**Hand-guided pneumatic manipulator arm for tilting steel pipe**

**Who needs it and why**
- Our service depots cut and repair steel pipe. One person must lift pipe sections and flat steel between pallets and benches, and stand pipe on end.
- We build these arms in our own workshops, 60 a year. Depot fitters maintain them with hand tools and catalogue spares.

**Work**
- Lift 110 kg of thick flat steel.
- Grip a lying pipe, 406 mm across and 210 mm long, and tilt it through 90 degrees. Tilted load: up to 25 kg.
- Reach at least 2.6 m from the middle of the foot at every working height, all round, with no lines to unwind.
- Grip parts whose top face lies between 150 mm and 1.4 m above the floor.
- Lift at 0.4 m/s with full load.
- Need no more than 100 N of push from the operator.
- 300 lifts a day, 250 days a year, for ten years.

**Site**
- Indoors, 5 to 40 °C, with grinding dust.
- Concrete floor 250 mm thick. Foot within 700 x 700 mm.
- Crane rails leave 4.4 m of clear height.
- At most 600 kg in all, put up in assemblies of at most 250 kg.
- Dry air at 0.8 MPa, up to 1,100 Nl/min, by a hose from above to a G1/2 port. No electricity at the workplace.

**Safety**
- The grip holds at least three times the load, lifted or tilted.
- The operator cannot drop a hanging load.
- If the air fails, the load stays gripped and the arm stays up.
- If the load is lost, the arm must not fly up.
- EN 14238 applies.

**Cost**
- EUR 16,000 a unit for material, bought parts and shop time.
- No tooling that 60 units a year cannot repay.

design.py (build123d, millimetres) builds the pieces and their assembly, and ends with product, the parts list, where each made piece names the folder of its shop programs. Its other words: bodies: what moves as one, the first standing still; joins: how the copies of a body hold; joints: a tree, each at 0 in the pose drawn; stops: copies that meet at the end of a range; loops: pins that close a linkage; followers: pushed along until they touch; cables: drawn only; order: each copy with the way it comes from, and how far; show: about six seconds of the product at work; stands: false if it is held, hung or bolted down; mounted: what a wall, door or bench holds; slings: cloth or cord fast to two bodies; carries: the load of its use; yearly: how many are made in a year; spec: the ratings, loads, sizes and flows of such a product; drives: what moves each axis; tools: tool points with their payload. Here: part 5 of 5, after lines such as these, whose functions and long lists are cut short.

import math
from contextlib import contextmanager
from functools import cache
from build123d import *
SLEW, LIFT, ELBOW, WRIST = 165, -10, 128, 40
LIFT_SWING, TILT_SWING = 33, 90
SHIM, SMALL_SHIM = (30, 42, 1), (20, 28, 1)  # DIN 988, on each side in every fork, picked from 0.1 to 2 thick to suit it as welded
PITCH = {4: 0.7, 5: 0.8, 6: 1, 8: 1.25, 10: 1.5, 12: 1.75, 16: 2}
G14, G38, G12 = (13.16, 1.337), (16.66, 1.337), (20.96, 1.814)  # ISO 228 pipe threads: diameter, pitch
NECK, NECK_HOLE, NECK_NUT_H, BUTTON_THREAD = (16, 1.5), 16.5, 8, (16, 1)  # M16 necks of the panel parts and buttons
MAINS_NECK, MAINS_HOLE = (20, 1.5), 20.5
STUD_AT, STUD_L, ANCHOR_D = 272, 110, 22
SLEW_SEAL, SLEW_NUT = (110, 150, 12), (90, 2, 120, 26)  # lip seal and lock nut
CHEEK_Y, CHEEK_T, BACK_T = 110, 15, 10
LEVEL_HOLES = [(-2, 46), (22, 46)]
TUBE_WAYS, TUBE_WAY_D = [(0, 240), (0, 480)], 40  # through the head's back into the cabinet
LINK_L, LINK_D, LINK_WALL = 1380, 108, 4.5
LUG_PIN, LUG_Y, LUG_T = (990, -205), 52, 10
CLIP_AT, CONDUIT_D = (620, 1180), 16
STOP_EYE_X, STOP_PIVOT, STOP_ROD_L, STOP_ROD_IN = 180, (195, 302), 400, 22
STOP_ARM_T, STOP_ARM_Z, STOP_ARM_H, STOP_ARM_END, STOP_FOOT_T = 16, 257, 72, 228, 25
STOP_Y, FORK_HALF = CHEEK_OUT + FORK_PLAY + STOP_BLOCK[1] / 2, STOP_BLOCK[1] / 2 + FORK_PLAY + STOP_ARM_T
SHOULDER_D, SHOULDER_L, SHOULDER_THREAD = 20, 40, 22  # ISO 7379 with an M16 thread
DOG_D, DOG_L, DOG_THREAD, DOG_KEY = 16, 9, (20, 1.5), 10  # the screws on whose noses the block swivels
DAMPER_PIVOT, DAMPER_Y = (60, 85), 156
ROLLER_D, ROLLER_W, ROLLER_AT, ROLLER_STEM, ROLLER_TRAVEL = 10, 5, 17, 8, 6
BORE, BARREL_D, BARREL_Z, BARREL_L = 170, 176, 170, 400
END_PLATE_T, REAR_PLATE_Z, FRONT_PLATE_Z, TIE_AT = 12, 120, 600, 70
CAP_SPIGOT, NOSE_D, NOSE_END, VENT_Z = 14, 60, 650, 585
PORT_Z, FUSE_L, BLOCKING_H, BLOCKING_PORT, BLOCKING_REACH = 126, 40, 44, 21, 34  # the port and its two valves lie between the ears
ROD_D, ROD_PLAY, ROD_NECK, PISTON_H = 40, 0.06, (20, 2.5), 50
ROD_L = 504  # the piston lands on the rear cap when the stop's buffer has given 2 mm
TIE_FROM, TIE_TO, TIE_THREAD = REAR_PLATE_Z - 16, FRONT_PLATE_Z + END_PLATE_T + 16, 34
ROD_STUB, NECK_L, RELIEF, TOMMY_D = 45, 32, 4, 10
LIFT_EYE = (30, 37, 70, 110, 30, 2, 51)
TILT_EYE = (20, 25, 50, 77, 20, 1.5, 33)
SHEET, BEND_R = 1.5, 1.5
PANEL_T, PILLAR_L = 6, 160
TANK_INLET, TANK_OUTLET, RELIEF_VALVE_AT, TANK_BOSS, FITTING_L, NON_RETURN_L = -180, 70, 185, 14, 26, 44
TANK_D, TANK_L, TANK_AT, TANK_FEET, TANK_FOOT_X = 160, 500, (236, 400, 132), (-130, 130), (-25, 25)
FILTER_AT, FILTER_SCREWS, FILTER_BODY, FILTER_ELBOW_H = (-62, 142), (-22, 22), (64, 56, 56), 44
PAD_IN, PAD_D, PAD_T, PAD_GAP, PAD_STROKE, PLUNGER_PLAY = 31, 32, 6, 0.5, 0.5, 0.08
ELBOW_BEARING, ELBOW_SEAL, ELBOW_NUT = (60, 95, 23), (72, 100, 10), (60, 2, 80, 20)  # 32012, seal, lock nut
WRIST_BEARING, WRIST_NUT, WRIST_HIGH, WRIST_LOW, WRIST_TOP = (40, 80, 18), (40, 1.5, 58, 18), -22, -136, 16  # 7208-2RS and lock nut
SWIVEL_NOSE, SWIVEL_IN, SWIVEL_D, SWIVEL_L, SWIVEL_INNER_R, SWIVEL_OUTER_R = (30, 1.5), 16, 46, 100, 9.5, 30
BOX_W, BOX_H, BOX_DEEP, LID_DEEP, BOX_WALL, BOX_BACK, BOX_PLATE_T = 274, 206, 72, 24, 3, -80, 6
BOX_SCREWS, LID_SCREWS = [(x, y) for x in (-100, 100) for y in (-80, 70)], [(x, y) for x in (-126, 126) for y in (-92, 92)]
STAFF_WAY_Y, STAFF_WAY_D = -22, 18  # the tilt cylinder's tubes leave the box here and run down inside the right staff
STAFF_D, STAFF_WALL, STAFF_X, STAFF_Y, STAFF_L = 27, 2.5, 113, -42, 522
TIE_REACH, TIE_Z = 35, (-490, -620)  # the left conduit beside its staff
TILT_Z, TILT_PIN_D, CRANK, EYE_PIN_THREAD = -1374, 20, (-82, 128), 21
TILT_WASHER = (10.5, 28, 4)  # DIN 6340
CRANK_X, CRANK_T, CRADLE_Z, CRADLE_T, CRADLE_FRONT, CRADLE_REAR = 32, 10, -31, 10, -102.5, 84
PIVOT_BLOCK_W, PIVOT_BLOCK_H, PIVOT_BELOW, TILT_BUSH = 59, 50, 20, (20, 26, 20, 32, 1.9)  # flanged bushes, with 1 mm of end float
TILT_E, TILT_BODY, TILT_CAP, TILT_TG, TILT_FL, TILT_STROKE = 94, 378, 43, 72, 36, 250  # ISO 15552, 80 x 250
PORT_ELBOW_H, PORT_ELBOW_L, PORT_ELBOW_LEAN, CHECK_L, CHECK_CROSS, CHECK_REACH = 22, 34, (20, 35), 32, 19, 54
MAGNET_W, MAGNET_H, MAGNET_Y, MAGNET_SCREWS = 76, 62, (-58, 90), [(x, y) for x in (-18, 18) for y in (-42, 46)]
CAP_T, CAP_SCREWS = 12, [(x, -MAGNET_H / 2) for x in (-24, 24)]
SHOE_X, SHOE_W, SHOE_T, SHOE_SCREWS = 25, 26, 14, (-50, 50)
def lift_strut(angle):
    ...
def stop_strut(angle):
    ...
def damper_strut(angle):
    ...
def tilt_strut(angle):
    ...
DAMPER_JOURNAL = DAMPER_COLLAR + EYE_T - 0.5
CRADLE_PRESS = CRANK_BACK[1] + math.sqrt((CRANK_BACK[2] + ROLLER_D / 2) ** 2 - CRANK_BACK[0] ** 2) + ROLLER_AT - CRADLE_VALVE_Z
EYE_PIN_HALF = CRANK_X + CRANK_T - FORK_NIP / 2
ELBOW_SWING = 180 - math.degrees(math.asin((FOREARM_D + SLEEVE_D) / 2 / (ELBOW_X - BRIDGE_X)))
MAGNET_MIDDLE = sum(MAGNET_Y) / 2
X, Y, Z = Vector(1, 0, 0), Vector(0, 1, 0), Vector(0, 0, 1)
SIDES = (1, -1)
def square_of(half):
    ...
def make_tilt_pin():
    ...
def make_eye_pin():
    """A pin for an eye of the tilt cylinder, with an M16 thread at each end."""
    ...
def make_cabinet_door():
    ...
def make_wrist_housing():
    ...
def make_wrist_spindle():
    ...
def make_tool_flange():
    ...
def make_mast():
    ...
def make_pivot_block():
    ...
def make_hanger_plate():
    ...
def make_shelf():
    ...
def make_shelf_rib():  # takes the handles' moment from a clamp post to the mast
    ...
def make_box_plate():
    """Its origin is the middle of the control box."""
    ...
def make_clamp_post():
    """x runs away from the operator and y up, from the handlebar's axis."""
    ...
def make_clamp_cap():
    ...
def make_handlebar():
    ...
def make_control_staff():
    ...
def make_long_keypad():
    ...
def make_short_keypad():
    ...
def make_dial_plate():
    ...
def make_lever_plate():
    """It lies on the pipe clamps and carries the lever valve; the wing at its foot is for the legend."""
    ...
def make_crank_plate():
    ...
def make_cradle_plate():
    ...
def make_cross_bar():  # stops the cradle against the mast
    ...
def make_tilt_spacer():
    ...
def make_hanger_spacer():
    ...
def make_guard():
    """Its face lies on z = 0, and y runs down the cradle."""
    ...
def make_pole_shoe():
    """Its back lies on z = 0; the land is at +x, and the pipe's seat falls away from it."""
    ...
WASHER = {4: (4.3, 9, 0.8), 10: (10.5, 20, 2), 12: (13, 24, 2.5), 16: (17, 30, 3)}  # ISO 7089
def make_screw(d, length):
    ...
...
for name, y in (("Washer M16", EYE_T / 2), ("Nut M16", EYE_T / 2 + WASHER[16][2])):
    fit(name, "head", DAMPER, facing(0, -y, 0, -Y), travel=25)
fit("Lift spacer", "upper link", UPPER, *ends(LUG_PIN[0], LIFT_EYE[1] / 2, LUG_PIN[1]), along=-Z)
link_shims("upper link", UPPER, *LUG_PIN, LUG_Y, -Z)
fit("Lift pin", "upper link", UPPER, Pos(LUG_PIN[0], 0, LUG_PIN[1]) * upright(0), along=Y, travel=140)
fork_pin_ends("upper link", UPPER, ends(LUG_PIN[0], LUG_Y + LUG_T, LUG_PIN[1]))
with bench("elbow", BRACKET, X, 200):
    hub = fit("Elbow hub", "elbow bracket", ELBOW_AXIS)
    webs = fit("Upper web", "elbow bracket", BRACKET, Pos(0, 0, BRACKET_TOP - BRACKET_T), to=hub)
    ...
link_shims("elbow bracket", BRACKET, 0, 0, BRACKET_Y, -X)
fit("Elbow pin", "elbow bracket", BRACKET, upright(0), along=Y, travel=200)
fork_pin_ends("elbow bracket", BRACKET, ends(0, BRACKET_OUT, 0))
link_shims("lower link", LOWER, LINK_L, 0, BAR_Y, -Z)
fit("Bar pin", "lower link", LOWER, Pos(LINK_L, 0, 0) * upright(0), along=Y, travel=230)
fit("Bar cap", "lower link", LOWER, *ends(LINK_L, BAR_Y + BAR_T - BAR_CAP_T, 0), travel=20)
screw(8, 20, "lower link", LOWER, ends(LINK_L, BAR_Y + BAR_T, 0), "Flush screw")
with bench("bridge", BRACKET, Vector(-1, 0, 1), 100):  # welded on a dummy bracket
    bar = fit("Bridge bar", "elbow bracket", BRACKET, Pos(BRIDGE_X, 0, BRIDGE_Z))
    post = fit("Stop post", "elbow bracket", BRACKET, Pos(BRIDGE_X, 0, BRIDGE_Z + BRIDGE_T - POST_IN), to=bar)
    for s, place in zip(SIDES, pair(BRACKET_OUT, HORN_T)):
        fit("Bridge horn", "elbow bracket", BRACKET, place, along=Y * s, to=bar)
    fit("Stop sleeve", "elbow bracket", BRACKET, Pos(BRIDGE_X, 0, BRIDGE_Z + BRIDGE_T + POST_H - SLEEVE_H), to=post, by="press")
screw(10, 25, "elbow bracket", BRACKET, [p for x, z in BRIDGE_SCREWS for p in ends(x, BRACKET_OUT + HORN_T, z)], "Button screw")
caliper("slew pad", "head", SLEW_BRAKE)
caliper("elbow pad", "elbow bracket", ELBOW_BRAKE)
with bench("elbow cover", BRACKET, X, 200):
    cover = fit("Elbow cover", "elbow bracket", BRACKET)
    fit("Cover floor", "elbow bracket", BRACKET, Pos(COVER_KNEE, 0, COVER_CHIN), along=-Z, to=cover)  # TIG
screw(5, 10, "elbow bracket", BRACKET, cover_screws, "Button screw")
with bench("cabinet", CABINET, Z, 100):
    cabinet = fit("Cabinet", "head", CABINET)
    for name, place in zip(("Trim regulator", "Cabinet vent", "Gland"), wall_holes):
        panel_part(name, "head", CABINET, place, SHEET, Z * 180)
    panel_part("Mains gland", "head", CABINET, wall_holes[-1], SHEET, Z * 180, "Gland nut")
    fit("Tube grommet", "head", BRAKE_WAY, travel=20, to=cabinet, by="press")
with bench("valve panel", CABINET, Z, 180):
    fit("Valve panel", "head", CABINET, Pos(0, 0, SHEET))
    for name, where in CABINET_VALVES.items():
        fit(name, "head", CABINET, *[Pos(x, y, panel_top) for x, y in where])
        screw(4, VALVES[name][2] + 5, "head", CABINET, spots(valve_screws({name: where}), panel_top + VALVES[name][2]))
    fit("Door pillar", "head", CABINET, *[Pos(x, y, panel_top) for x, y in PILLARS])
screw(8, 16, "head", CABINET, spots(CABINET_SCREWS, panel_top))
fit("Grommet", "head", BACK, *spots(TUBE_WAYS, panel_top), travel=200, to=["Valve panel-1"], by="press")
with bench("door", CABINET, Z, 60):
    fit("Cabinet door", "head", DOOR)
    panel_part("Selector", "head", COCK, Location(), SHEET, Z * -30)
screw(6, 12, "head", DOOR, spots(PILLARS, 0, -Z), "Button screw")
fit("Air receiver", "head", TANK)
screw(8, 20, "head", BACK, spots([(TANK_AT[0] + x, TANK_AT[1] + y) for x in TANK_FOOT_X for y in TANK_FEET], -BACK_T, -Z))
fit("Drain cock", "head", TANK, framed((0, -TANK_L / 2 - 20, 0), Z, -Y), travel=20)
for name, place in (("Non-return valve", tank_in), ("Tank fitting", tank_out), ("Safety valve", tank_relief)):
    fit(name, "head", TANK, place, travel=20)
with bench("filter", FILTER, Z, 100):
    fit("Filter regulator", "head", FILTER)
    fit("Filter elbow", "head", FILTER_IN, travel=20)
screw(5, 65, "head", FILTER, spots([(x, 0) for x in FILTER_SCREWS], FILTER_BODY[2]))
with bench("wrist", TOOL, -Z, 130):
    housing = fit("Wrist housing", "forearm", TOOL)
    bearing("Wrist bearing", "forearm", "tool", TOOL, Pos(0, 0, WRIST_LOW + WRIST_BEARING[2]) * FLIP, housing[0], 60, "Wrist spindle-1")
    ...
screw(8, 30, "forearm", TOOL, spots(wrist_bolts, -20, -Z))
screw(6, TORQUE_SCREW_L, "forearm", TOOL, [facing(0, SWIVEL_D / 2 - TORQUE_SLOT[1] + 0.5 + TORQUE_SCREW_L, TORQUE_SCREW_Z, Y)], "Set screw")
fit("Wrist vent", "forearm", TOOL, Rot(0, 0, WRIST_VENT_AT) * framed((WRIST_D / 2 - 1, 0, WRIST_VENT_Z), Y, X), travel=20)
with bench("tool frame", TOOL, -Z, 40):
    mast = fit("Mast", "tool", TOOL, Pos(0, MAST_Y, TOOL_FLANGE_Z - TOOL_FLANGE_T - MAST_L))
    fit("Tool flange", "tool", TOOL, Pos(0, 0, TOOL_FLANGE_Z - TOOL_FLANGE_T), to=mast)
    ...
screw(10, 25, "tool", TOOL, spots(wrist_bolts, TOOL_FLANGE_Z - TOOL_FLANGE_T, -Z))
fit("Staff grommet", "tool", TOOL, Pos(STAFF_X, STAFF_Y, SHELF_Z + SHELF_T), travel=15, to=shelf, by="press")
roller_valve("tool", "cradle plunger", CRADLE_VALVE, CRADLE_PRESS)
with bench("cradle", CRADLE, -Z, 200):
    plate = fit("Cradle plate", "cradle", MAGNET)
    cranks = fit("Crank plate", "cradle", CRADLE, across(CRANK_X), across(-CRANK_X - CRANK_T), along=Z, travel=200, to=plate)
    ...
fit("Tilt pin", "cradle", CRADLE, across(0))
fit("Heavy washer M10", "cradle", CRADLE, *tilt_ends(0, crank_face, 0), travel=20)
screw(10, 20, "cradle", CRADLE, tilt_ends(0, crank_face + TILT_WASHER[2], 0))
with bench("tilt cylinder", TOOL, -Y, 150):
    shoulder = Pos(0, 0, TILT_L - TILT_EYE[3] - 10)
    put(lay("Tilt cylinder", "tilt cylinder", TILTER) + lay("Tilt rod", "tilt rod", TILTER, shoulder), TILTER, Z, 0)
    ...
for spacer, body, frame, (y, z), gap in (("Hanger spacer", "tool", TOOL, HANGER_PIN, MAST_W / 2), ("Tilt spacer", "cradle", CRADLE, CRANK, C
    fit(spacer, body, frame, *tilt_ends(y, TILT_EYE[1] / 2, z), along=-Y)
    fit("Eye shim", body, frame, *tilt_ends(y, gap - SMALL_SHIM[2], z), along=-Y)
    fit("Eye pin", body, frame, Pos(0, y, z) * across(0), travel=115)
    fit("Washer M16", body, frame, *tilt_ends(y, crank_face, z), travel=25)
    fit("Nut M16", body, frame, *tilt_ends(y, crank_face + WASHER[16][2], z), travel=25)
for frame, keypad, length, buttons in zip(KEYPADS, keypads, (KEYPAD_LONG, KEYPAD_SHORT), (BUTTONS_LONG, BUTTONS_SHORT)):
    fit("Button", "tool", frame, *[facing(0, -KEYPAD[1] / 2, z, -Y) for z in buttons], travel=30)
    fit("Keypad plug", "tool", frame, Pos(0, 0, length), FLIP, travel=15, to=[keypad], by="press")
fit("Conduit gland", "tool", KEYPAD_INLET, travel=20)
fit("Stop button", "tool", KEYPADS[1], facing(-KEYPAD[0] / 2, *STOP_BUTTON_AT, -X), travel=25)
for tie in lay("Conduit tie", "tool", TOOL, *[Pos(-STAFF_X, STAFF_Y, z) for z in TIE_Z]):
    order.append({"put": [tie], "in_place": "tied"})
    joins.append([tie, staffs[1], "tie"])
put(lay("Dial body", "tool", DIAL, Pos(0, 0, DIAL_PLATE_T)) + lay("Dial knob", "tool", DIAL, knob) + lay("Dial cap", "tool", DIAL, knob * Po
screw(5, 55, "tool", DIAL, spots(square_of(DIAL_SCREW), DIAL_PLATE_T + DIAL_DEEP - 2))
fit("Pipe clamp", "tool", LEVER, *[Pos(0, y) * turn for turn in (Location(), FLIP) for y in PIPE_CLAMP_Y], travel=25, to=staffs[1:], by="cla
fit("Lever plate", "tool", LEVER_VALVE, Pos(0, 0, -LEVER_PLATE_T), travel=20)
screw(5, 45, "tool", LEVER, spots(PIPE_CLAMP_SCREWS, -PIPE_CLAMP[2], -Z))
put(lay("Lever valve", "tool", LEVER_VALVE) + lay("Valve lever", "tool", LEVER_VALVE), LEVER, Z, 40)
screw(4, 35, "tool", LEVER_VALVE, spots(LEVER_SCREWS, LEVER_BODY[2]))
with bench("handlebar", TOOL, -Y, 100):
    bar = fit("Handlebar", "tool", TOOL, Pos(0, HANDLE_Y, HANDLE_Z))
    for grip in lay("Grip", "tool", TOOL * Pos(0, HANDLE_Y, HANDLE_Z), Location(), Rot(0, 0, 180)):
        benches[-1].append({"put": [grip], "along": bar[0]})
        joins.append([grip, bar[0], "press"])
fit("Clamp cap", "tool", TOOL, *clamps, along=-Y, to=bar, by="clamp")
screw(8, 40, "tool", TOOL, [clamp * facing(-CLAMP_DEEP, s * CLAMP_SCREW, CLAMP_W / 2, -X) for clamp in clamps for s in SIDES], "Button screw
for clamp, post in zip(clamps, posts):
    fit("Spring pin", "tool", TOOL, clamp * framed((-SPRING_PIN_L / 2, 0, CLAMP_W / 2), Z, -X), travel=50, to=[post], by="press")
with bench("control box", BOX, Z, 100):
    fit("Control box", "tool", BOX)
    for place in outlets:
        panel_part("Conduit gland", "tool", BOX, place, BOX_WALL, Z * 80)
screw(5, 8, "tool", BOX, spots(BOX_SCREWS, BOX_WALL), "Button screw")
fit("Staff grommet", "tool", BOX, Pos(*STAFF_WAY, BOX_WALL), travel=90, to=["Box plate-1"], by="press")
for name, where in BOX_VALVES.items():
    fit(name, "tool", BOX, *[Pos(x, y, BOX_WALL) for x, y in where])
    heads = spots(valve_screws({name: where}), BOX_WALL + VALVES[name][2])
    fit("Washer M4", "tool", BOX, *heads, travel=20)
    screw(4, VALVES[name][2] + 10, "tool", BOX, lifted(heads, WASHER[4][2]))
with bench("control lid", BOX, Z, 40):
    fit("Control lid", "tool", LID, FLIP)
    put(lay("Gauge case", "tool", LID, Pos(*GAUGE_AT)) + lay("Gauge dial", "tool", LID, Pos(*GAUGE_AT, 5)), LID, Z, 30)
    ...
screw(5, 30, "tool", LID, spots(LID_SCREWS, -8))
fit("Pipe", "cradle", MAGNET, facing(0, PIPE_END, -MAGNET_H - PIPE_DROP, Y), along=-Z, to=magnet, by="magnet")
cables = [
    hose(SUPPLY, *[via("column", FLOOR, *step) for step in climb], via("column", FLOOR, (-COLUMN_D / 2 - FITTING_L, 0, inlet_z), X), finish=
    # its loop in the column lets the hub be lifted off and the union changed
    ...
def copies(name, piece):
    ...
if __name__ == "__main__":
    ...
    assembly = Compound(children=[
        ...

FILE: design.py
        *copies("Grommet", make_grommet(TUBE_WAY_D, PANEL_T + SHEET + BACK_T)),  # Grommet
        *copies("Cabinet door", make_cabinet_door()),  # Cabinet door
        *copies("Selector", make_selector()),  # Selector
        *copies("Button screw M6x12", make_button_screw(6, 12)),  # Button screw M6x12
        *copies("Air receiver", make_receiver()),  # Air receiver
        *copies("Screw M8x20", make_screw(8, 20)),  # Screw M8x20
        *copies("Drain cock", make_drain_cock()),  # Drain cock
        *copies("Non-return valve", make_fitting(G38[0], NON_RETURN_L, 6)),  # Non-return valve
        *copies("Tank fitting", make_fitting(G38[0], FITTING_L, 6)),  # Tank fitting
        *copies("Safety valve", make_safety_valve()),  # Safety valve
        *copies("Filter regulator", make_filter_regulator()),  # Filter regulator
        *copies("Filter elbow", make_elbow_fitting(FILTER_ELBOW_H)),  # Filter elbow
        *copies("Screw M5x65", make_screw(5, 65)),  # Screw M5x65
        *copies("Wrist housing", make_wrist_housing()),  # Wrist housing
        *copies("Wrist bearing outer ring", make_outer_ring(*WRIST_BEARING)),  # Wrist bearing outer ring
        *copies("Wrist bearing inner ring", make_inner_ring(*WRIST_BEARING)),  # Wrist bearing inner ring
        *copies("Wrist spindle", make_wrist_spindle()),  # Wrist spindle
        *copies("Wrist nut", make_lock_nut(*WRIST_NUT)),  # Wrist nut
        *copies("Wrist union rotor", make_wrist_union_rotor()),  # Wrist union rotor
        *copies("Wrist union stator", make_wrist_union_stator()),  # Wrist union stator
        *copies("Wrist vent", make_wrist_vent()),  # Wrist vent
        *copies("Mast", make_mast()),  # Mast
        *copies("Tool flange", make_tool_flange()),  # Tool flange
        *copies("Pivot block", make_pivot_block()),  # Pivot block
        *copies("Hanger plate", make_hanger_plate()),  # Hanger plate
        *copies("Shelf", make_shelf()),  # Shelf
        *copies("Box plate", make_box_plate()),  # Box plate
        *copies("Clamp post", make_clamp_post()),  # Clamp post
        *copies("Shelf rib", make_shelf_rib()),  # Shelf rib
        *copies("Control staff", make_control_staff()),  # Control staff
        *copies("Long keypad", make_long_keypad()),  # Long keypad
        *copies("Short keypad", make_short_keypad()),  # Short keypad
        *copies("Dial plate", make_dial_plate()),  # Dial plate
        *copies("Staff grommet", make_grommet(STAFF_WAY_D, BOX_WALL + BOX_PLATE_T)),  # Staff grommet
        *copies("Tilt bush", make_flanged_bush(*TILT_BUSH)),  # Tilt bush
        *copies("Screw M10x25", make_screw(10, 25)),  # Screw M10x25
        *copies("Cradle plate", make_cradle_plate()),  # Cradle plate
        *copies("Crank plate", make_crank_plate()),  # Crank plate
        *copies("Cross bar", make_cross_bar()),  # Cross bar
        *copies("Magnet", make_magnet()),  # Magnet
        *copies("Magnet cap", make_magnet_cap()),  # Magnet cap
        *copies("Button screw M5x20", make_button_screw(5, 20)),  # Button screw M5x20
        *copies("Tilt buffer", make_stud_buffer()),  # Tilt buffer
        *copies("Pole shoe", make_pole_shoe()),  # Pole shoe
        *copies("Grip pad", make_grip_pad()),  # Grip pad
        *copies("Screw M5x12", make_screw(5, 12)),  # Screw M5x12
        *copies("Grip valve", make_grip_valve()),  # Grip valve
        *copies("Screw M4x30", make_screw(4, 30)),  # Screw M4x30
        *copies("Guard", make_guard()),  # Guard
        *copies("Tilt pin", make_tilt_pin()),  # Tilt pin
        *copies("Heavy washer M10", make_ring(*TILT_WASHER)),  # Heavy washer M10
        *copies("Screw M10x20", make_screw(10, 20)),  # Screw M10x20
        *copies("Tilt cylinder", make_tilt_cylinder()),  # Tilt cylinder
        *copies("Tilt rod", make_tilt_rod()),  # Tilt rod
        *copies("Tilt rear eye", make_tilt_eye()),  # Tilt rear eye
        *copies("Tilt eye ball", make_eye_ball()),  # Tilt eye ball
        *copies("Screw M10x16", make_screw(10, 16)),  # Screw M10x16
        *copies("Rod nut", make_nut(20, 10)),  # Rod nut
        *copies("Tilt rod end", make_rod_end(*TILT_EYE)),  # Tilt rod end
        *copies("Port elbow", make_port_elbow()),  # Port elbow
        *copies("Check valve", make_check_valve()),  # Check valve
        *copies("Hanger spacer", make_hanger_spacer()),  # Hanger spacer
        *copies("Eye shim", make_ring(*SMALL_SHIM)),  # Eye shim
        *copies("Eye pin", make_eye_pin()),  # Eye pin
        *copies("Tilt spacer", make_tilt_spacer()),  # Tilt spacer
        *copies("Button", make_button()),  # Button
        *copies("Keypad plug", make_tube_plug()),  # Keypad plug
        *copies("Stop button", make_stop_button()),  # Stop button
        *copies("Conduit tie", make_tie(STAFF_D, CONDUIT_D, TIE_REACH)),  # Conduit tie
        *copies("Dial body", make_dial_body()),  # Dial body
        *copies("Dial knob", make_dial_knob()),  # Dial knob
        *copies("Dial cap", make_dial_cap()),  # Dial cap
        *copies("Screw M5x55", make_screw(5, 55)),  # Screw M5x55
        *copies("Screw M5x45", make_screw(5, 45)),  # Screw M5x45
        *copies("Pipe clamp", make_pipe_clamp()),  # Pipe clamp
        *copies("Lever plate", make_lever_plate()),  # Lever plate
        *copies("Lever valve", make_lever_valve()),  # Lever valve
        *copies("Valve lever", make_valve_lever()),  # Valve lever
        *copies("Handlebar", make_handlebar()),  # Handlebar
        *copies("Grip", make_grip()),  # Grip
        *copies("Clamp cap", make_clamp_cap()),  # Clamp cap
        *copies("Button screw M8x40", make_button_screw(8, 40)),  # Button screw M8x40
        *copies("Spring pin", make_spring_pin()),  # Spring pin
        *copies("Control box", make_control_box()),  # Control box
        *copies("Conduit gland", make_conduit_gland()),  # Conduit gland
        *copies("Button screw M5x8", make_button_screw(5, 8)),  # Button screw M5x8
        *copies("Washer M4", make_ring(*WASHER[4])),  # Washer M4
        *copies("Screw M4x40", make_screw(4, 40)),  # Screw M4x40
        *copies("Control lid", make_control_lid()),  # Control lid
        *copies("Gauge case", make_gauge_case()),  # Gauge case
        *copies("Gauge dial", make_gauge_dial()),  # Gauge dial
        *copies("Legend plate", make_legend_plate()),  # Legend plate
        *copies("Indicator", make_lamp()),  # Indicator
        *copies("Screw M5x30", make_screw(5, 30)),  # Screw M5x30
        *copies("Pipe", make_pipe()),  # Pipe
    ])

S355, S235, C45, ALLOY, DC01, INOX, ALU = "structural steel S355", "mild steel S235", "steel C45", "alloy steel 42CrMo4", "steel DC01", "stainless steel 304", "aluminium 6061-T6"
ORANGE, BLACK, GREY = "#e2501f paint", "#22242b paint", "#b9bac4 paint"
ZINC, BRIGHT, ANODISED, RUBBER, PLASTIC = "zinc steel", "ground steel", "anodised aluminium", "black rubber", "black plastic"
UNION, SIXFOLD_UNION = "rotary air union G1/2, 10 bar", "rotary air union with six passages and push-in ports, nose M30 x 1.5, 10 bar"
GAUGE = "panel pressure gauge 50 mm, 0 to 10 bar"
DIAL_VALVE, HAND_VALVE = "dial-set air regulator with backflow, 0.05 to 0.8 MPa in one turn", "hand lever air valve 5/3, G1/8, with three push-in elbows"
BRAKE_CYLINDER = "spring-applied brake cylinder 50, tandem, 1400 N, released by 4.5 bar"
TILT_CYLINDER = "ISO 15552 air cylinder 80 x 250, 3016 N at 6 bar"
EYE_MOUNT = "rear eye mount MP6 with ball joint for ISO 15552 cylinder 80, bore 20"
MAGNET_UNIT = "air-switched permanent magnet gripper, 120 kg, breakaway 4.8 kN, with contact valve"
DAMPER_UNIT = "hydraulic catch damper 36 x 200 with ball eyes 20, runs free, shuts at 75 mm/s outward, relief at 18 kN"
ROLLER_UNIT = "roller-plunger air valve 3/2, M5, any port as inlet, spring return"
AIR, RECEIVER_AIR, LIFT_AIR = 0.75, 0.73, 0.68  # MPa: at the filter regulator, behind the non-return valve, and the most that the lift cylinder gets
PAYLOAD, BRAKE_FORCE = 110, 1400  # kg, N


def made(folder, material, finish, *threads):
    return {"folder": folder, "material": material, "finish": finish, **({"threads": list(threads)} if threads else {})}


def standard(size):
    return {"bought": size, "finish": ZINC}


def bought(name, finish, material, grams, *threads, **more):
    return {"bought": name, "finish": finish, "material": material, "grams": grams, **({"threads": list(threads)} if threads else {}), **more}


def thread(is_male, size, start, end):
    return {"male": is_male, "d": size[0], "pitch": size[1], "from": list(start), "to": list(end)}


def male(size, start, end):
    return thread(True, size, (0, 0, start), (0, 0, end))


def female(size, start, end):
    return thread(False, size, (0, 0, start), (0, 0, end))


def tapped(d, points, start, end):
    return [thread(False, (d, PITCH[d]), (x, y, start), (x, y, end)) for x, y in points]


def side_port(z):
    return thread(False, G38, (0, TILT_E / 2, z), (0, TILT_E / 2 - 14, z))


def tank_port(size, y):
    return thread(False, size, (0, y, -TANK_D / 2 - TANK_BOSS), (0, y, -TANK_D / 2))


def joint(name, kind, on, moves, frame, axis, limits=None, **more):
    return {"name": name, "type": kind, "on": on, "moves": moves, "at": point(frame, 0, 0, 0), "axis": way(frame, axis), **({"range": [round(v, 2) for v in limits]} if limits else {}), **more}


def loop(first, second, frame, at, axis):
    return {"between": [first, second], "at": point(frame, *at), "axis": way(frame, axis)}


def reach(strut, angles, drawn, k):
    """How far a strut's length (k = 0) or slope (k = 1) goes to each side of where it is drawn."""
    values = [strut(a)[k] - strut(drawn)[k] for a in angles]
    return min(values), max(values)


lift_angles, tilt_angles = range(-LIFT_SWING, LIFT_SWING + 1), range(TILT_SWING + 1)
lift_range = (-LIFT_SWING - LIFT, LIFT_SWING - LIFT)
elbow_range = (-ELBOW_SWING - ELBOW, ELBOW_SWING - ELBOW)
piston_area = math.pi / 4 * BORE ** 2
tilt_torque = 3016 * -CRANK[0] / 1000
full_air = RECEIVER_AIR / 0.6

product = {
    "name": "Pneumatic column manipulator with pipe-tilting magnet",
    "yearly": 60,
    "pieces": {
        "Base plate": made("base_plate", S355, BLACK),
        "Column tube": made("column_tube", S355, BLACK),
        "Gusset": made("gusset", S355, BLACK),
        "Column flange": made("column_flange", S355, BLACK),
        "Slew housing": made("slew_housing", S355, ORANGE),
        "Hub flange": made("hub_flange", S355, ORANGE),
        "Disc ring": made("disc_ring", S355, ORANGE),
        "Slew disc": made("slew_disc", S355, ZINC),
        "Slew spindle": made("slew_spindle", C45, BRIGHT),
        "Slew seal ring": made("slew_seal_ring", C45, BRIGHT),
        "Torque plate": made("torque_plate", S235, ZINC),
        "Head floor": made("head_floor", S355, ORANGE),
        "Head cheek": made("head_cheek", S355, ORANGE),
        "Head back": made("head_back", S355, ORANGE),
        "Jack lug": made("jack_lug", S355, ORANGE),
        "Stop arm foot": made("stop_arm_foot", S355, ORANGE),
        "Stop arm": made("stop_arm", S355, ORANGE, thread(False, DOG_THREAD, (*STOP_PIVOT, 0), (*STOP_PIVOT, STOP_ARM_T))),
        "Damper stud": made("damper_stud", S355, ORANGE, male((16, PITCH[16]), DAMPER_JOURNAL + 3, DAMPER_JOURNAL + EYE_PIN_THREAD)),
        "Valve pad": made("valve_pad", S355, ORANGE),
        "Caliper tab": made("caliper_tab", S355, ORANGE),
        "Tank arm": made("tank_arm", S355, ORANGE),
        "Filter guard": made("filter_guard", S355, ORANGE),
        "Filter plate": made("filter_plate", S355, ORANGE),
        "Stop block": made("stop_block", S355, ZINC),
        "Block screw": made("block_screw", ALLOY, ORANGE, male(DOG_THREAD, 0, -STOP_ARM_T)),
        "Stop eye": made("stop_eye", S355, ZINC),
        "Rear plate": made("rear_plate", S355, ZINC, *tapped(12, square_of(TIE_AT), 0, END_PLATE_T)),
        "Cylinder ear": made("cylinder_ear", S355, ZINC),
        "Trunnion tube": made("trunnion_tube", S355, ZINC),
        "Rear cap": made("rear_cap", ALU, ANODISED),
        "Lift barrel": made("lift_barrel", ALU, ANODISED),
        "Piston rod": made("piston_rod", C45, "chrome", male(ROD_NECK, -NECK_L, -RELIEF), male(LIFT_EYE[4:6], ROD_L + RELIEF, ROD_L + ROD_STUB)),
        "Piston": made("piston", ALU, ANODISED, female(ROD_NECK, PISTON_H, PISTON_H - NECK_L - 4)),
        "Front cap": made("front_cap", ALU, ANODISED),
        "Front plate": made("front_plate", S355, ZINC),
        "Tie rod": made("tie_rod", S355, ZINC, male((12, PITCH[12]), TIE_FROM, TIE_FROM + TIE_THREAD), male((12, PITCH[12]), TIE_TO - TIE_THREAD, TIE_TO)),
        "Trunnion pin": made("trunnion_pin", C45, BRIGHT),
        "Head boss": made("head_boss", S355, ORANGE),
        "Lower bar": made("lower_bar", S355, ORANGE),
        "Head distance tube": made("head_distance_tube", S355, ZINC),
        "Centring ring": made("centring_ring", S235, ZINC),
        "Link spacer": made("link_spacer", S355, ZINC),
        "Head pin": made("head_pin", ALLOY, BRIGHT),
        "Link tube": made("link_tube", S355, ORANGE),
        "Link boss": made("link_boss", S355, ORANGE),
        "Lift lug": made("lift_lug", S355, ORANGE),
        "Stop stud": made("stop_stud", S355, ORANGE),
        "Link distance tube": made("link_distance_tube", S355, ZINC),
        "Adjuster plate": made("adjuster_plate", S355, ZINC),
        "Pin washer": made("pin_washer", S355, ZINC),
        "Lift spacer": made("lift_spacer", S355, ZINC),
        "Lift pin": made("lift_pin", ALLOY, BRIGHT),
        "Elbow hub": made("elbow_hub", S355, ORANGE),
        "Upper web": made("upper_web", S355, ORANGE),
        "Lower web": made("lower_web", S355, ORANGE),
        "Elbow wall": made("elbow_wall", S355, ORANGE),
        "Cover strip": made("cover_strip", S355, ORANGE),
        "Elbow cheek": made("elbow_cheek", S355, ORANGE),
        "Bracket boss": made("bracket_boss", S355, ORANGE),
        "Bracket distance tube": made("bracket_distance_tube", S355, ZINC),
        "Elbow pin": made("elbow_pin", ALLOY, BRIGHT),
        "Bar pin": made("bar_pin", ALLOY, BRIGHT),
        "Bar cap": made("bar_cap", C45, ORANGE),
        "Forearm root": made("forearm_root", S355, ORANGE),
        "Forearm tube": made("forearm_tube", S355, ORANGE),
        "Root lid": made("root_lid", S355, ORANGE),
        "Wrist cone": made("wrist_cone", S355, ORANGE),
        "Cone flange": made("cone_flange", S355, ORANGE),
        "Elbow disc": made("elbow_disc", S355, ZINC),
        "Elbow seal ring": made("elbow_seal_ring", C45, BRIGHT),
        "Bridge horn": made("bridge_horn", S355, ZINC),
        "Bridge bar": made("bridge_bar", S355, ZINC),
        "Stop post": made("stop_post", S355, ZINC),
        "Caliper body": made("caliper_body", ALU, ANODISED),
        "Elbow cover": made("elbow_cover", INOX, "brushed stainless steel"),
        "Cover floor": made("cover_floor", INOX, "brushed stainless steel"),
        "Cabinet": made("cabinet", DC01, GREY),
        "Valve panel": made("valve_panel", ALU, ANODISED),
        "Cabinet door": made("cabinet_door", DC01, GREY),
        "Wrist housing": made("wrist_housing", S355, ZINC),
        "Wrist spindle": made("wrist_spindle", C45, BRIGHT),
        "Mast": made("mast", S355, ORANGE),
        "Tool flange": made("tool_flange", S355, ORANGE),
        "Pivot block": made("pivot_block", S355, ORANGE),
        "Hanger plate": made("hanger_plate", S355, ORANGE),
        "Shelf": made("shelf", S355, ORANGE),
        "Box plate": made("box_plate", S355, ORANGE),
        "Clamp post": made("clamp_post", S355, ORANGE),
        "Shelf rib": made("shelf_rib", S355, ORANGE),
        "Control staff": made("control_staff", S355, ORANGE),
        "Long keypad": made("long_keypad", S355, ORANGE),
        "Short keypad": made("short_keypad", S355, ORANGE),
        "Dial plate": made("dial_plate", S355, ORANGE),
        "Lever plate": made("lever_plate", S355, ORANGE),
        "Cradle plate": made("cradle_plate", S355, ORANGE),
        "Crank plate": made("crank_plate", S355, ORANGE),
        "Cross bar": made("cross_bar", S355, ORANGE),
        "Pole shoe": made("pole_shoe", S235, "nickel"),
        "Guard": made("guard", INOX, "brushed stainless steel"),
        "Tilt pin": made("tilt_pin", C45, BRIGHT),
        "Hanger spacer": made("hanger_spacer", S355, ZINC),
        "Eye pin": made("eye_pin", C45, BRIGHT, *[male((16, PITCH[16]), s * (EYE_PIN_HALF + 3), s * (EYE_PIN_HALF + EYE_PIN_THREAD)) for s in SIDES]),
        "Tilt spacer": made("tilt_spacer", S355, ZINC),
        "Handlebar": made("handlebar", S355, ORANGE),
        "Clamp cap": made("clamp_cap", S355, ZINC),
        "Floor stud": bought("bonded anchor M16, 8.8, set 150 deep in concrete", ZINC, "steel", 170, male((16, PITCH[16]), 0, -STUD_L)),
        "Nut M16": standard("ISO4032 M16"),
        "Washer M16": standard("ISO7089 M16"),
        "Inlet fitting": bought("self-venting safety coupling G1/2, push-in 16 outside and 12 inside", "nickel", "brass", 85, male(G12, 0, -10)),
        "Hose tie": bought("cable tie with saddle for 16 mm hose, for a 203 mm column", PLASTIC, "PA6", 20),
        "Screw M6x16": standard("ISO4762 M6x16"),
        "Slew bearing outer ring": bought("taper roller bearing 32018, 90 x 140 x 32", "ground steel", "bearing steel 100Cr6", 560),
        "Slew bearing inner ring": bought("taper roller bearing 32018, 90 x 140 x 32", "ground steel", "bearing steel 100Cr6", 1190),
        "Slew seal": bought("shaft seal 110 x 150 x 12", RUBBER, "rubber NBR", 140),
        "Slew nut": bought("precision lock nut M90 x 2, 120 x 26, with three axial locking screws", BRIGHT, "steel", 950, female(SLEW_NUT[:2], 0, SLEW_NUT[3])),
        "Slew union rotor": bought(UNION, "nickel", "brass", 200, male(G12, 0, -14)),
        "Slew union stator": bought(UNION, "brass", "brass", 520),
        "Screw M12x55": standard("ISO4762 M12x55"),
        "Washer M12": standard("ISO7089 M12"),
        "Nut M12": standard("ISO4032 M12"),
        "Stop rod": standard("ROD M16x400"),
        "Stop buffer": bought("cast polyurethane buffer ring 48 x 16 x 14, 95 Shore A", "#b99b55 plastic", "TPU", 27),
        "Heavy washer M16": bought("hardened washer DIN 6340 M16, 17 x 45 x 6", ZINC, "steel", 62),
        "Thin nut M16": standard("ISO4035 M16"),
        "Eye bush": bought("sintered bush 20 x 26 x 25", "bronze", "sintered bronze", 36),
        "Screw M12x35": standard("ISO4762 M12x35"),
        "Spindle elbow": bought("swivel elbow G1/2, push-in 12", "nickel", "brass", 75, male(G12, 0, -10)),
        "Roller valve": bought(ROLLER_UNIT, ANODISED, "aluminium", 55),
        "Roller plunger": bought(ROLLER_UNIT, BRIGHT, "stainless steel", 13),
        "Screw M4x20": standard("ISO4762 M4x20"),
        "Spirit level": bought("screw-on spirit level 60 mm", ANODISED, "aluminium", 80, *tapped(4, LEVEL_HOLES, 0, -14)),
        "Screw M4x25": standard("ISO4762 M4x25"),
        "Button screw M8x12": standard("ISO7380 M8x12"),
        "O-ring": bought("O-ring 160 x 5", RUBBER, "rubber NBR", 12),
        "Guide band": bought("piston guide tape 15 x 2.5, PTFE with bronze", "#6b5a3c plastic", "PTFE", 55),
        "Piston seal": bought("low-friction piston seal 170 x 158 x 7", RUBBER, "rubber NBR", 18),
        "Rod bush": bought("sintered bush 40 x 46 x 50", "bronze", "sintered bronze", 135),
        "Rod wiper": bought("rod wiper seal 40 x 50 x 7", RUBBER, "rubber NBR", 6),
        "Bellows": bought("rod bellows 60 / 40, 100 to 450 long", RUBBER, "rubber CR", 180),
        "Hose clamp": bought("worm-drive hose clamp 50 to 70, band 9", ZINC, "steel", 22),
        "Lift rod end": bought("female rod end M30 x 2, bore 30", ZINC, "steel", 1100, female(LIFT_EYE[4:6], -LIFT_EYE[3], LIFT_EYE[6] - LIFT_EYE[3])),
        "Landing valve": bought("pressure-drop sensing valve 3/2, G1/4 banjo, adjustable 0.1 to 0.5 MPa, push-in 3", "nickel", "brass", 95, male(G14, 0, -10)),
        "Flow fuse": bought("self-resetting flow fuse G1/2, shuts at 1400 Nl/min one way", "nickel", "brass", 140, male(G12, 0, -12), female(G12, FUSE_L, FUSE_L - 14)),
        "Blocking valve": bought("piloted blocking valve G1/2, banjo body, push-in 12, pilot 3", "nickel", "brass", 190, male(G12, 0, -10)),
        "Silencer": bought("sintered silencer G1/4", "bronze", "brass", 25, male(G14, 0, -8)),
        "Trunnion bearing outer ring": bought("ball bearing 6206-2RS, 30 x 62 x 16", "blackened steel", "bearing steel 100Cr6", 140),
        "Trunnion bearing inner ring": bought("ball bearing 6206-2RS, 30 x 62 x 16", "ground steel", "bearing steel 100Cr6", 60),
        "Screw M12x25": standard("ISO4762 M12x25"),
        "Large washer M8": bought("large washer ISO 7093 M8", ZINC, "steel", 6),
        "Screw M8x16": standard("ISO4762 M8x16"),
        "Link bearing outer ring": bought("sealed spherical roller bearing BS2-2206-2RS, 30 x 62 x 25", "blackened steel", "bearing steel 100Cr6", 230),
        "Link bearing inner ring": bought("sealed spherical roller bearing BS2-2206-2RS, 30 x 62 x 25", "ground steel", "bearing steel 100Cr6", 110),
        "Link cap": bought("round tube plug 108", "#e2501f plastic", "LDPE", 26),
        "Link shim": bought("shim ring DIN 988 30 x 42 x 1", BRIGHT, "steel", 5),
        "Conduit clip": bought("twin clip for 16 mm conduit and 6 mm tube", PLASTIC, "PA6", 8),
        "Button screw M4x8": standard("ISO7380 M4x8"),
        "Washer M10": standard("ISO7089 M10"),
        "Screw M10x30": standard("ISO4762 M10x30"),
        "Thin nut M10": standard("ISO4035 M10"),
        "Jack screw": standard("ISO4017 M10x45"),
        "Damper": bought(DAMPER_UNIT, BLACK, "steel", 1600),
        "Damper rod": bought(DAMPER_UNIT, "chrome", "steel", 600),
        "Damper ball": bought(DAMPER_UNIT, BRIGHT, "bearing steel 100Cr6", 90),
        "Eye screw": bought("shoulder screw 20 x 40, M16, ISO 7379, 12.9, zinc flake to ISO 10683", "zinc flake steel", "steel", 200, male((16, PITCH[16]), -SHOULDER_L, -SHOULDER_L - SHOULDER_THREAD)),
        "Set screw M6x10": standard("ISO4026 M6x10"),
        "Set screw M6x30": standard("ISO4026 M6x30"),
        "Elbow bearing outer ring": bought("taper roller bearing 32012, 60 x 95 x 23", "ground steel", "bearing steel 100Cr6", 200),
        "Elbow bearing inner ring": bought("taper roller bearing 32012, 60 x 95 x 23", "ground steel", "bearing steel 100Cr6", 390),
        "Elbow seal": bought("shaft seal 72 x 100 x 10", RUBBER, "rubber NBR", 60),
        "Flush screw M6x16": standard("ISO10642 M6x16"),
        "Flush screw M8x20": {**standard("ISO10642 M8x20"), "finish": ORANGE},
        "Elbow nut": bought("precision lock nut M60 x 2, 80 x 20, with three axial locking screws", BRIGHT, "steel", 330, female(ELBOW_NUT[:2], 0, ELBOW_NUT[3])),
        "Button screw M10x25": standard("ISO7380 M10x25"),
        "Stop sleeve": bought("polyurethane tube 31 x 38, 72 long", "#8fa9c4 plastic", "TPU", 28),
        "Brake pad": bought("brake pad 32 x 6 with M6 stud", "dark grey plastic", "friction lining on steel", 25, male((6, 1), 0, -8)),
        "Brake cylinder": bought(BRAKE_CYLINDER, ANODISED, "aluminium", 560),
        "Brake rod": bought(BRAKE_CYLINDER, "chrome", "steel", 125, female((6, 1), 0, 10)),
        "Screw M6x75": standard("ISO4762 M6x75"),
        "Sponge washer": bought("sponge rubber washer 12 x 24, 4 thick when free", RUBBER, "foam", 1),
        "Guide sleeve": bought("steel spacer sleeve 8.2 x 12 x 18", ZINC, "steel", 8),
        "Screw M8x30": standard("ISO4762 M8x30"),
        "Button screw M5x10": standard("ISO7380 M5x10"),
        "Trim regulator": bought("panel air regulator, neck M16 x 1.5", ANODISED, "aluminium", 220, male(NECK, 0, -14)),
        "Panel nut": standard("ISO4035 M16x1.5"),
        "Gland": bought("tube gland M16", PLASTIC, "PA6", 8, male(NECK, 0, -14)),
        "Mains gland": bought("tube gland M20", PLASTIC, "PA6", 12, male(MAINS_NECK, 0, -14)),
        "Gland nut": standard("ISO4035 M20x1.5"),
        "Tube grommet": bought("flat grommet for a 16 mm hole and a 6 mm tube", RUBBER, "rubber EPDM", 4),
        "Cabinet vent": bought("bulkhead elbow M16 x 1.5 with silencer", "dark grey plastic", "PA6", 10, male(NECK, 0, -14)),
        "Pilot regulator": bought("precision air regulator G1/8 with backflow, 0.05 to 0.8 MPa", ANODISED, "aluminium", 400),
        "Screw M4x55": standard("ISO4762 M4x55"),
        "Flow amplifier": bought("air volume booster G1/2 with ported exhaust", ANODISED, "aluminium", 1100),
        "Screw M4x65": standard("ISO4762 M4x65"),
        "Pilot valve": bought("air-piloted 3/2 valve M5, normally open, spring return", ANODISED, "aluminium", 95),
        "Screw M4x35": standard("ISO4762 M4x35"),
        "Manifold": bought("air manifold, push-in 3 x 6 and 3 x 3", ANODISED, "aluminium", 140),
        "Supply check": bought("full-flow check valve G1/2, opens at 0.01 MPa, push-in 12", ANODISED, "aluminium", 170),
        "Signal manifold": bought("air manifold, push-in 7 x 3", ANODISED, "aluminium", 75),
        "Shuttle valve": bought("ball shuttle valve M5 with twin outlet", ANODISED, "aluminium", 65),
        "Lowering valve": bought("air-piloted 2/2 exhaust valve G3/8, normally open, with bypass throttle and silencer", ANODISED, "aluminium", 250),
        "Sensing valve": bought("differential pressure valve 3/2 with diaphragm and adjustable bias, M5", ANODISED, "aluminium", 200),
        "Changeover valve": bought("air-piloted 3/2 valve M5, two inlets, twin pilot port, spring return", ANODISED, "aluminium", 105),
        "Brake valve": bought("air-piloted 3/2 valve G1/8, normally closed, with twin outlet", ANODISED, "aluminium", 160),
        "Tilt valve": bought("air-piloted 5/3 valve G1/8, spring-centred, exhaust centre", ANODISED, "aluminium", 200),
        "Limit valve": bought("adjustable pressure sequence valve 3/2, normally open, M5", ANODISED, "aluminium", 170),
        "Magnet valve": bought("air-piloted 5/2 memory valve G1/8, with detent", ANODISED, "aluminium", 160),
        "Two-hand valve": bought("pneumatic two-hand control block, ISO 13851 type IIIA", ANODISED, "aluminium", 130),
        "Tilt regulator": bought("miniature air regulator M5 with backflow and twin inlet, sealed setting", ANODISED, "aluminium", 130),
        "Door pillar": bought("hexagon standoff M6 x 160", ZINC, "steel", 105, male((6, 1), 0, -PANEL_T), female((6, 1), PILLAR_L, PILLAR_L - 14)),
        "Grommet": bought("sleeve grommet for a 40 mm hole", RUBBER, "rubber EPDM", 7),
        "Staff grommet": bought("sleeve grommet for an 18 mm hole", RUBBER, "rubber EPDM", 2),
        "Selector": bought("pneumatic selector valve, panel mount", PLASTIC, "PA6", 45, male(NECK, 0, -14)),
        "Button screw M6x12": standard("ISO7380 M6x12"),
        "Air receiver": bought("air receiver 8 litres, 11 bar", ORANGE, "steel", 5400, *tapped(8, [(x, y) for x in TANK_FOOT_X for y in TANK_FEET], -TANK_AT[2], 10 - TANK_AT[2]),
                               thread(False, G14, (0, -TANK_L / 2 - 20, 0), (0, -TANK_L / 2, 0)), tank_port(G38, TANK_INLET), tank_port(G38, TANK_OUTLET), tank_port(G14, RELIEF_VALVE_AT)),
        "Screw M8x20": standard("ISO4762 M8x20"),
        "Drain cock": bought("drain cock G1/4", "nickel", "brass", 90, male(G14, 0, -10)),
        "Non-return valve": bought("non-return valve G3/8, push-in 6", "nickel", "brass", 70, male(G38, 0, -10)),
        "Tank fitting": bought("push-in fitting G3/8 for 6 mm tube", "nickel", "brass", 35, male(G38, 0, -10)),
        "Safety valve": bought("safety relief valve G1/4, 10 bar", "brass", "brass", 45, male(G14, 0, -10)),
        "Filter regulator": bought("filter regulator G1/2, 40 micron, with gauge and branch port", "#b9bac4 plastic", "aluminium", 750,
                                   thread(False, G12, point(filter_ports()[0], 0, 0, 0), point(filter_ports()[0], 0, 0, -14))),

        "Filter elbow": bought("long swivel elbow G1/2, push-in 12", PLASTIC, "PA6", 45, male(G12, 0, -10)),
        "Screw M5x65": standard("ISO4762 M5x65"),
        "Wrist bearing outer ring": bought("angular-contact ball bearing 7208-2RS, 40 x 80 x 18", "blackened steel", "bearing steel 100Cr6", 250),
        "Wrist bearing inner ring": bought("angular-contact ball bearing 7208-2RS, 40 x 80 x 18", "ground steel", "bearing steel 100Cr6", 120),
        "Wrist nut": bought("precision lock nut M40 x 1.5, 58 x 18, with three axial locking screws", BRIGHT, "steel", 185, female(WRIST_NUT[:2], 0, WRIST_NUT[3])),
        "Wrist union rotor": bought(SIXFOLD_UNION, "nickel", "stainless steel", 520, male(SWIVEL_NOSE, 0, -SWIVEL_IN)),
        "Wrist union stator": bought(SIXFOLD_UNION, ANODISED, "aluminium", 240),
        "Wrist vent": bought("elbow silencer G1/4", "nickel", "brass", 60, male(G14, 0, -8)),
        "Tilt bush": bought("flanged bronze bush 20 x 26 x 22", "bronze", "sintered bronze", 36),
        "Screw M10x25": standard("ISO4762 M10x25"),
        "Magnet": bought(MAGNET_UNIT, "#24211f paint", "NdFeB magnet in steel", 5400, *tapped(8, MAGNET_SCREWS, 0, -14), *tapped(5, magnet_studs(), -MAGNET_H, 10 - MAGNET_H),
                         *[thread(False, (5, PITCH[5]), (x, MAGNET_Y[1], z), (x, MAGNET_Y[1] - 12, z)) for x, z in CAP_SCREWS]),
        "Magnet cap": bought(MAGNET_UNIT, "#d9b512 paint", "aluminium", 170),
        "Button screw M5x20": standard("ISO7380 M5x20"),
        "Tilt buffer": bought("polyurethane buffer 36 x 11 with M8 stud", RUBBER, "TPU", 25, male((8, PITCH[8]), 0, 1 - CRADLE_T)),
        "Grip pad": bought("steel-backed rubber gripper pad 22 x 50 x 14.5, 60 Shore A", RUBBER, "rubber NBR", 35),
        "Screw M5x12": standard("ISO4762 M5x12"),
        "Grip valve": bought("quick-exhaust valve G1/8", "#d9b512 plastic", "aluminium", 90),
        "Screw M4x30": standard("ISO4762 M4x30"),
        "Heavy washer M10": bought("hardened washer DIN 6340 M10, 10.5 x 28 x 4", ZINC, "hardened steel C45", 16),
        "Screw M10x20": standard("ISO4762 M10x20"),
        "Tilt cylinder": bought(TILT_CYLINDER, ANODISED, "aluminium", 3300, *tapped(10, square_of(TILT_TG / 2), TILT_FL, TILT_FL + 16), side_port(TILT_FL + TILT_CAP / 2), side_port(TILT_FL + TILT_BODY - TILT_CAP / 2)),
        "Tilt rod": bought(TILT_CYLINDER, "chrome", "steel", 1700, male((20, 1.5), 0, 40)),
        "Tilt rear eye": bought(EYE_MOUNT, "#8d8a88 paint", "aluminium", 330),
        "Tilt eye ball": bought(EYE_MOUNT, BRIGHT, "bearing steel 100Cr6", 90),
        "Screw M10x16": standard("ISO4762 M10x16"),
        "Rod nut": standard("ISO4035 M20x1.5"),
        "Tilt rod end": bought("female rod end M20 x 1.5, bore 20", ZINC, "steel", 380, female(TILT_EYE[4:6], -TILT_EYE[3], TILT_EYE[6] - TILT_EYE[3])),
        "Port elbow": bought("swivel elbow G3/8 to G1/4", "nickel", "brass", 75, male(G38, 0, -10), thread(True, G14, (PORT_ELBOW_L, 0, PORT_ELBOW_H), (PORT_ELBOW_L + 8, 0, PORT_ELBOW_H))),
        "Check valve": bought("piloted check valve with throttle G1/4, push-in 6, branch and pilot 4", PLASTIC, "brass", 85, female(G14, 0, 10)),
        "Eye shim": bought("shim ring DIN 988 20 x 28 x 1", BRIGHT, "steel", 2),
        "Button": bought("push-button air valve M16 x 1", PLASTIC, "brass", 30, male(BUTTON_THREAD, 0, -8)),
        "Keypad plug": bought("tube plug 50 x 35, tapped M16 x 1.5", "#e2501f plastic", "HDPE", 14, female(NECK, 4, -8)),
        "Stop button": bought("latching mushroom stop valve 3/2, M16 x 1", "red plastic", "brass", 40, male(BUTTON_THREAD, 0, -8)),
        "Conduit tie": bought("cable tie with saddle for 16 mm conduit", PLASTIC, "PA6", 9),
        "Dial body": bought(DIAL_VALVE, ANODISED, "aluminium", 950),
        "Dial knob": bought(DIAL_VALVE, PLASTIC, "PA6", 90),
        "Dial cap": bought(DIAL_VALVE, ANODISED, "aluminium", 5),
        "Screw M5x55": standard("ISO4762 M5x55"),
        "Screw M5x45": standard("ISO4762 M5x45"),
        "Pipe clamp": bought("pipe clamp half for 27 mm tube", ANODISED, "aluminium", 25),
        "Lever valve": bought(HAND_VALVE, ANODISED, "aluminium", 190),
        "Valve lever": bought(HAND_VALVE, PLASTIC, "PA6", 25),
        "Grip": bought("rubber handle sleeve 28 x 34", "#26272c rubber", "rubber EPDM", 190),
        "Button screw M8x40": standard("ISO7380 M8x40"),
        "Spring pin": bought("slotted spring pin ISO 8752 8 x 40, heavy duty, 42.76 kN", "blackened steel", "spring steel", 9),
        "Control box": bought("moulded enclosure 274 x 206, base", "#bdbbc4 plastic", "ABS", 420, *tapped(5, LID_SCREWS, BOX_DEEP, BOX_DEEP - 18)),
        "Conduit gland": bought("conduit gland M16", PLASTIC, "PA6", 10, male(NECK, 0, -14)),
        "Button screw M5x8": standard("ISO7380 M5x8"),
        "Washer M4": standard("ISO7089 M4"),
        "Screw M4x40": standard("ISO4762 M4x40"),
        "Control lid": bought("moulded enclosure 274 x 206, lid", "#bdbbc4 plastic", "ABS", 260),
        "Gauge case": bought(GAUGE, PLASTIC, "ABS", 70, male(NECK, 0, -14)),
        "Gauge dial": bought(GAUGE, "white paint", "aluminium", 10),
        "Legend plate": bought("legend holder for a 16 mm neck", PLASTIC, "PA6", 4),
        "Indicator": bought("pneumatic indicator, green", "#1f9a62 plastic", "PC", 25, male(NECK, 0, -14)),
        "Screw M5x30": standard("ISO4762 M5x30"),
        "Pipe": bought("steel pipe 406 x 10, 210 long", "#5a9a28 paint", "steel", 20500, prop=True, inside="blackened steel"),
    },
    "bodies": bodies,
    "joins": joins,
    "joints": [
        joint("slew", "hinge", "column", "head", HEAD, Z),
        joint("lift", "hinge", "head", "upper link", UPPER, -Y, lift_range, holds_by="load"),  # no load moves it: it floats on the air in the lift cylinder and is guided by hand
        joint("elbow", "hinge", "elbow bracket", "forearm", FOREARM, Z, elbow_range),
        joint("wrist", "hinge", "forearm", "tool", TOOL, Z),
        joint("tilt", "hinge", "tool", "cradle", CRADLE, X, (0, TILT_SWING)),
        joint("bracket pivot", "hinge", "upper link", "elbow bracket", BRACKET, Y, lift_range),
        joint("lower pivot", "hinge", "head", "lower link", LOWER, -Y, lift_range),
        joint("lift trunnion", "hinge", "head", "lift cylinder", STRUT, -Y, reach(lift_strut, lift_angles, LIFT, 1)),
        joint("lift stroke", "slide", "lift cylinder", "lift rod", CYLINDER, Z, reach(lift_strut, lift_angles, LIFT, 0)),
        joint("stop swivel", "hinge", "head", "stop block", STOP, -Y, reach(stop_strut, lift_angles, LIFT, 1)),
        joint("stop slide", "slide", "stop block", "stop rod", STOP, Z, reach(stop_strut, lift_angles, LIFT, 0)),
        joint("damper swivel", "hinge", "head", "damper", DAMPER, -Y, reach(damper_strut, lift_angles, LIFT, 1)),
        joint("damper stroke", "slide", "damper", "damper rod", DAMPER, Z, reach(damper_strut, lift_angles, LIFT, 0)),
        joint("end valve", "slide", "head", "end plunger", END_VALVE, -Y, (0, ROLLER_TRAVEL)),
        joint("cradle valve", "slide", "tool", "cradle plunger", CRADLE_VALVE, -Y, (-CRADLE_PRESS, ROLLER_TRAVEL - CRADLE_PRESS)),
        joint("tilt swivel", "hinge", "tool", "tilt cylinder", TILTER, X, reach(tilt_strut, tilt_angles, 0, 1)),
        joint("tilt stroke", "slide", "tilt cylinder", "tilt rod", TILTER, Z, reach(tilt_strut, tilt_angles, 0, 0)),
        joint("slew brake", "slide", "head", "slew pad", SLEW_BRAKE, -Z, (0, PAD_STROKE)),
        joint("elbow brake", "slide", "elbow bracket", "elbow pad", ELBOW_BRAKE, -Z, (0, PAD_STROKE)),
    ],
    "loops": [
        loop("lower link", "elbow bracket", LOWER, (LINK_L, 0, 0), Y),
        loop("lift rod", "upper link", UPPER, (LUG_PIN[0], 0, LUG_PIN[1]), Y),
        loop("stop rod", "upper link", UPPER, (STOP_EYE_X, STOP_Y, 0), Y),
        loop("damper rod", "upper link", UPPER, (STOP_EYE_X, -DAMPER_Y, 0), Y),
        loop("tilt rod", "cradle", CRADLE, (0, *CRANK), X),
    ],
    "followers": [
        {"joint": "end valve", "between": ["Roller plunger-1", "Lower bar-2"], "toward": -1},
        {"joint": "cradle valve", "between": ["Roller plunger-2", "Crank plate-2"], "toward": -1},
    ],
    "stops": [
        {"joint": "lift", "at": lift_range[0], "between": ["Stop buffer-1", "Stop block-1"]},
        {"joint": "lift", "at": lift_range[1], "between": ["Stop buffer-2", "Stop block-1"]},
        *[{"joint": "elbow", "at": at, "between": ["Forearm tube-1", "Stop sleeve-1"]} for at in elbow_range],
        {"joint": "tilt", "at": 0, "between": ["Cross bar-1", "Mast-1"]},
        {"joint": "tilt", "at": TILT_SWING, "between": ["Tilt buffer-1", "Mast-1"]},
        {"joint": "slew brake", "at": PAD_STROKE, "between": ["Brake pad-2", "Slew disc-1"]},
        {"joint": "elbow brake", "at": PAD_STROKE, "between": ["Brake pad-4", "Elbow disc-1"]},
    ],
    "slings": [["Bellows-1", "lift cylinder", "lift rod"]],  # the bellows only follows the rod and carries nothing
    "drives": [
        # the second pilot regulator sets the lift's force, 1.06 times what arm, tool and full payload ask, and the receiver the tilt's peak. The brakes are drawn released.
        {"joint": "lift stroke", "by": ["Lift barrel-1", "Piston-1"], "rated": round(LIFT_AIR * piston_area), "peak": round(LIFT_AIR * piston_area), "speed": 90},
        {"joint": "tilt", "by": ["Tilt cylinder-1", "Tilt rod-1"], "rated": round(tilt_torque), "peak": round(tilt_torque * full_air), "speed": 30},
        *[{"joint": f"{name} brake", "by": [f"Brake cylinder-{k}", f"Brake rod-{k}"], "rated": BRAKE_FORCE, "peak": BRAKE_FORCE, "speed": 20} for k, name in ((1, "slew"), (2, "elbow"))],
    ],
    # The payload is a straight lift of thick flat steel on the shoes' lands, at a quarter of the 4.3 kN that the squeezed pads leave of the breakaway force.
    # Tilted, the limit valve and the cradle valve allow 25 kg: friction holds 3.8 times that on plate (0.5 kN on the pads) and nearly 5 times on the pipe (3 kN, a third on the pads).
    "tools": [{"on": "Magnet-1", "at": point(MAGNET, 0, MAGNET_MIDDLE, -MAGNET_H - SHOE_T), "payload_kg": PAYLOAD}],
    "cables": cables,
    "order": order,
    "stands": False,
    "mounted": studs,
    "carries": [{"on": ["Magnet-1"], "newtons": round(9.81 * PAYLOAD)}],
    "spec": {
        "grams": 445000,
        "mates": [["Column tube-1", "G1/2"]],
        "loads": [{"in": "Lift barrel-1", "bar": 8}],
        "flows": [{"of": "air", "bar": 10 * AIR, "in": point(LIFT_PORT, BLOCKING_REACH - 4, 0, BLOCKING_PORT), "out": point(CYLINDER, 0, 50, BARREL_Z + CAP_SPIGOT + 5), "bore": 8}],
    },
    "show": [
        {"move": {"lift": 22}, "seconds": 1.2},
        {"move": {"tilt": TILT_SWING, "wrist": 60}, "seconds": 1.5},
        {"move": {"slew": 50, "elbow": -70}, "seconds": 1.6},
        {"move": {"lift": 0}, "seconds": 1},
        {"move": {"slew": 0, "elbow": 0, "wrist": 0, "tilt": 0}, "seconds": 1.7},
    ],
}
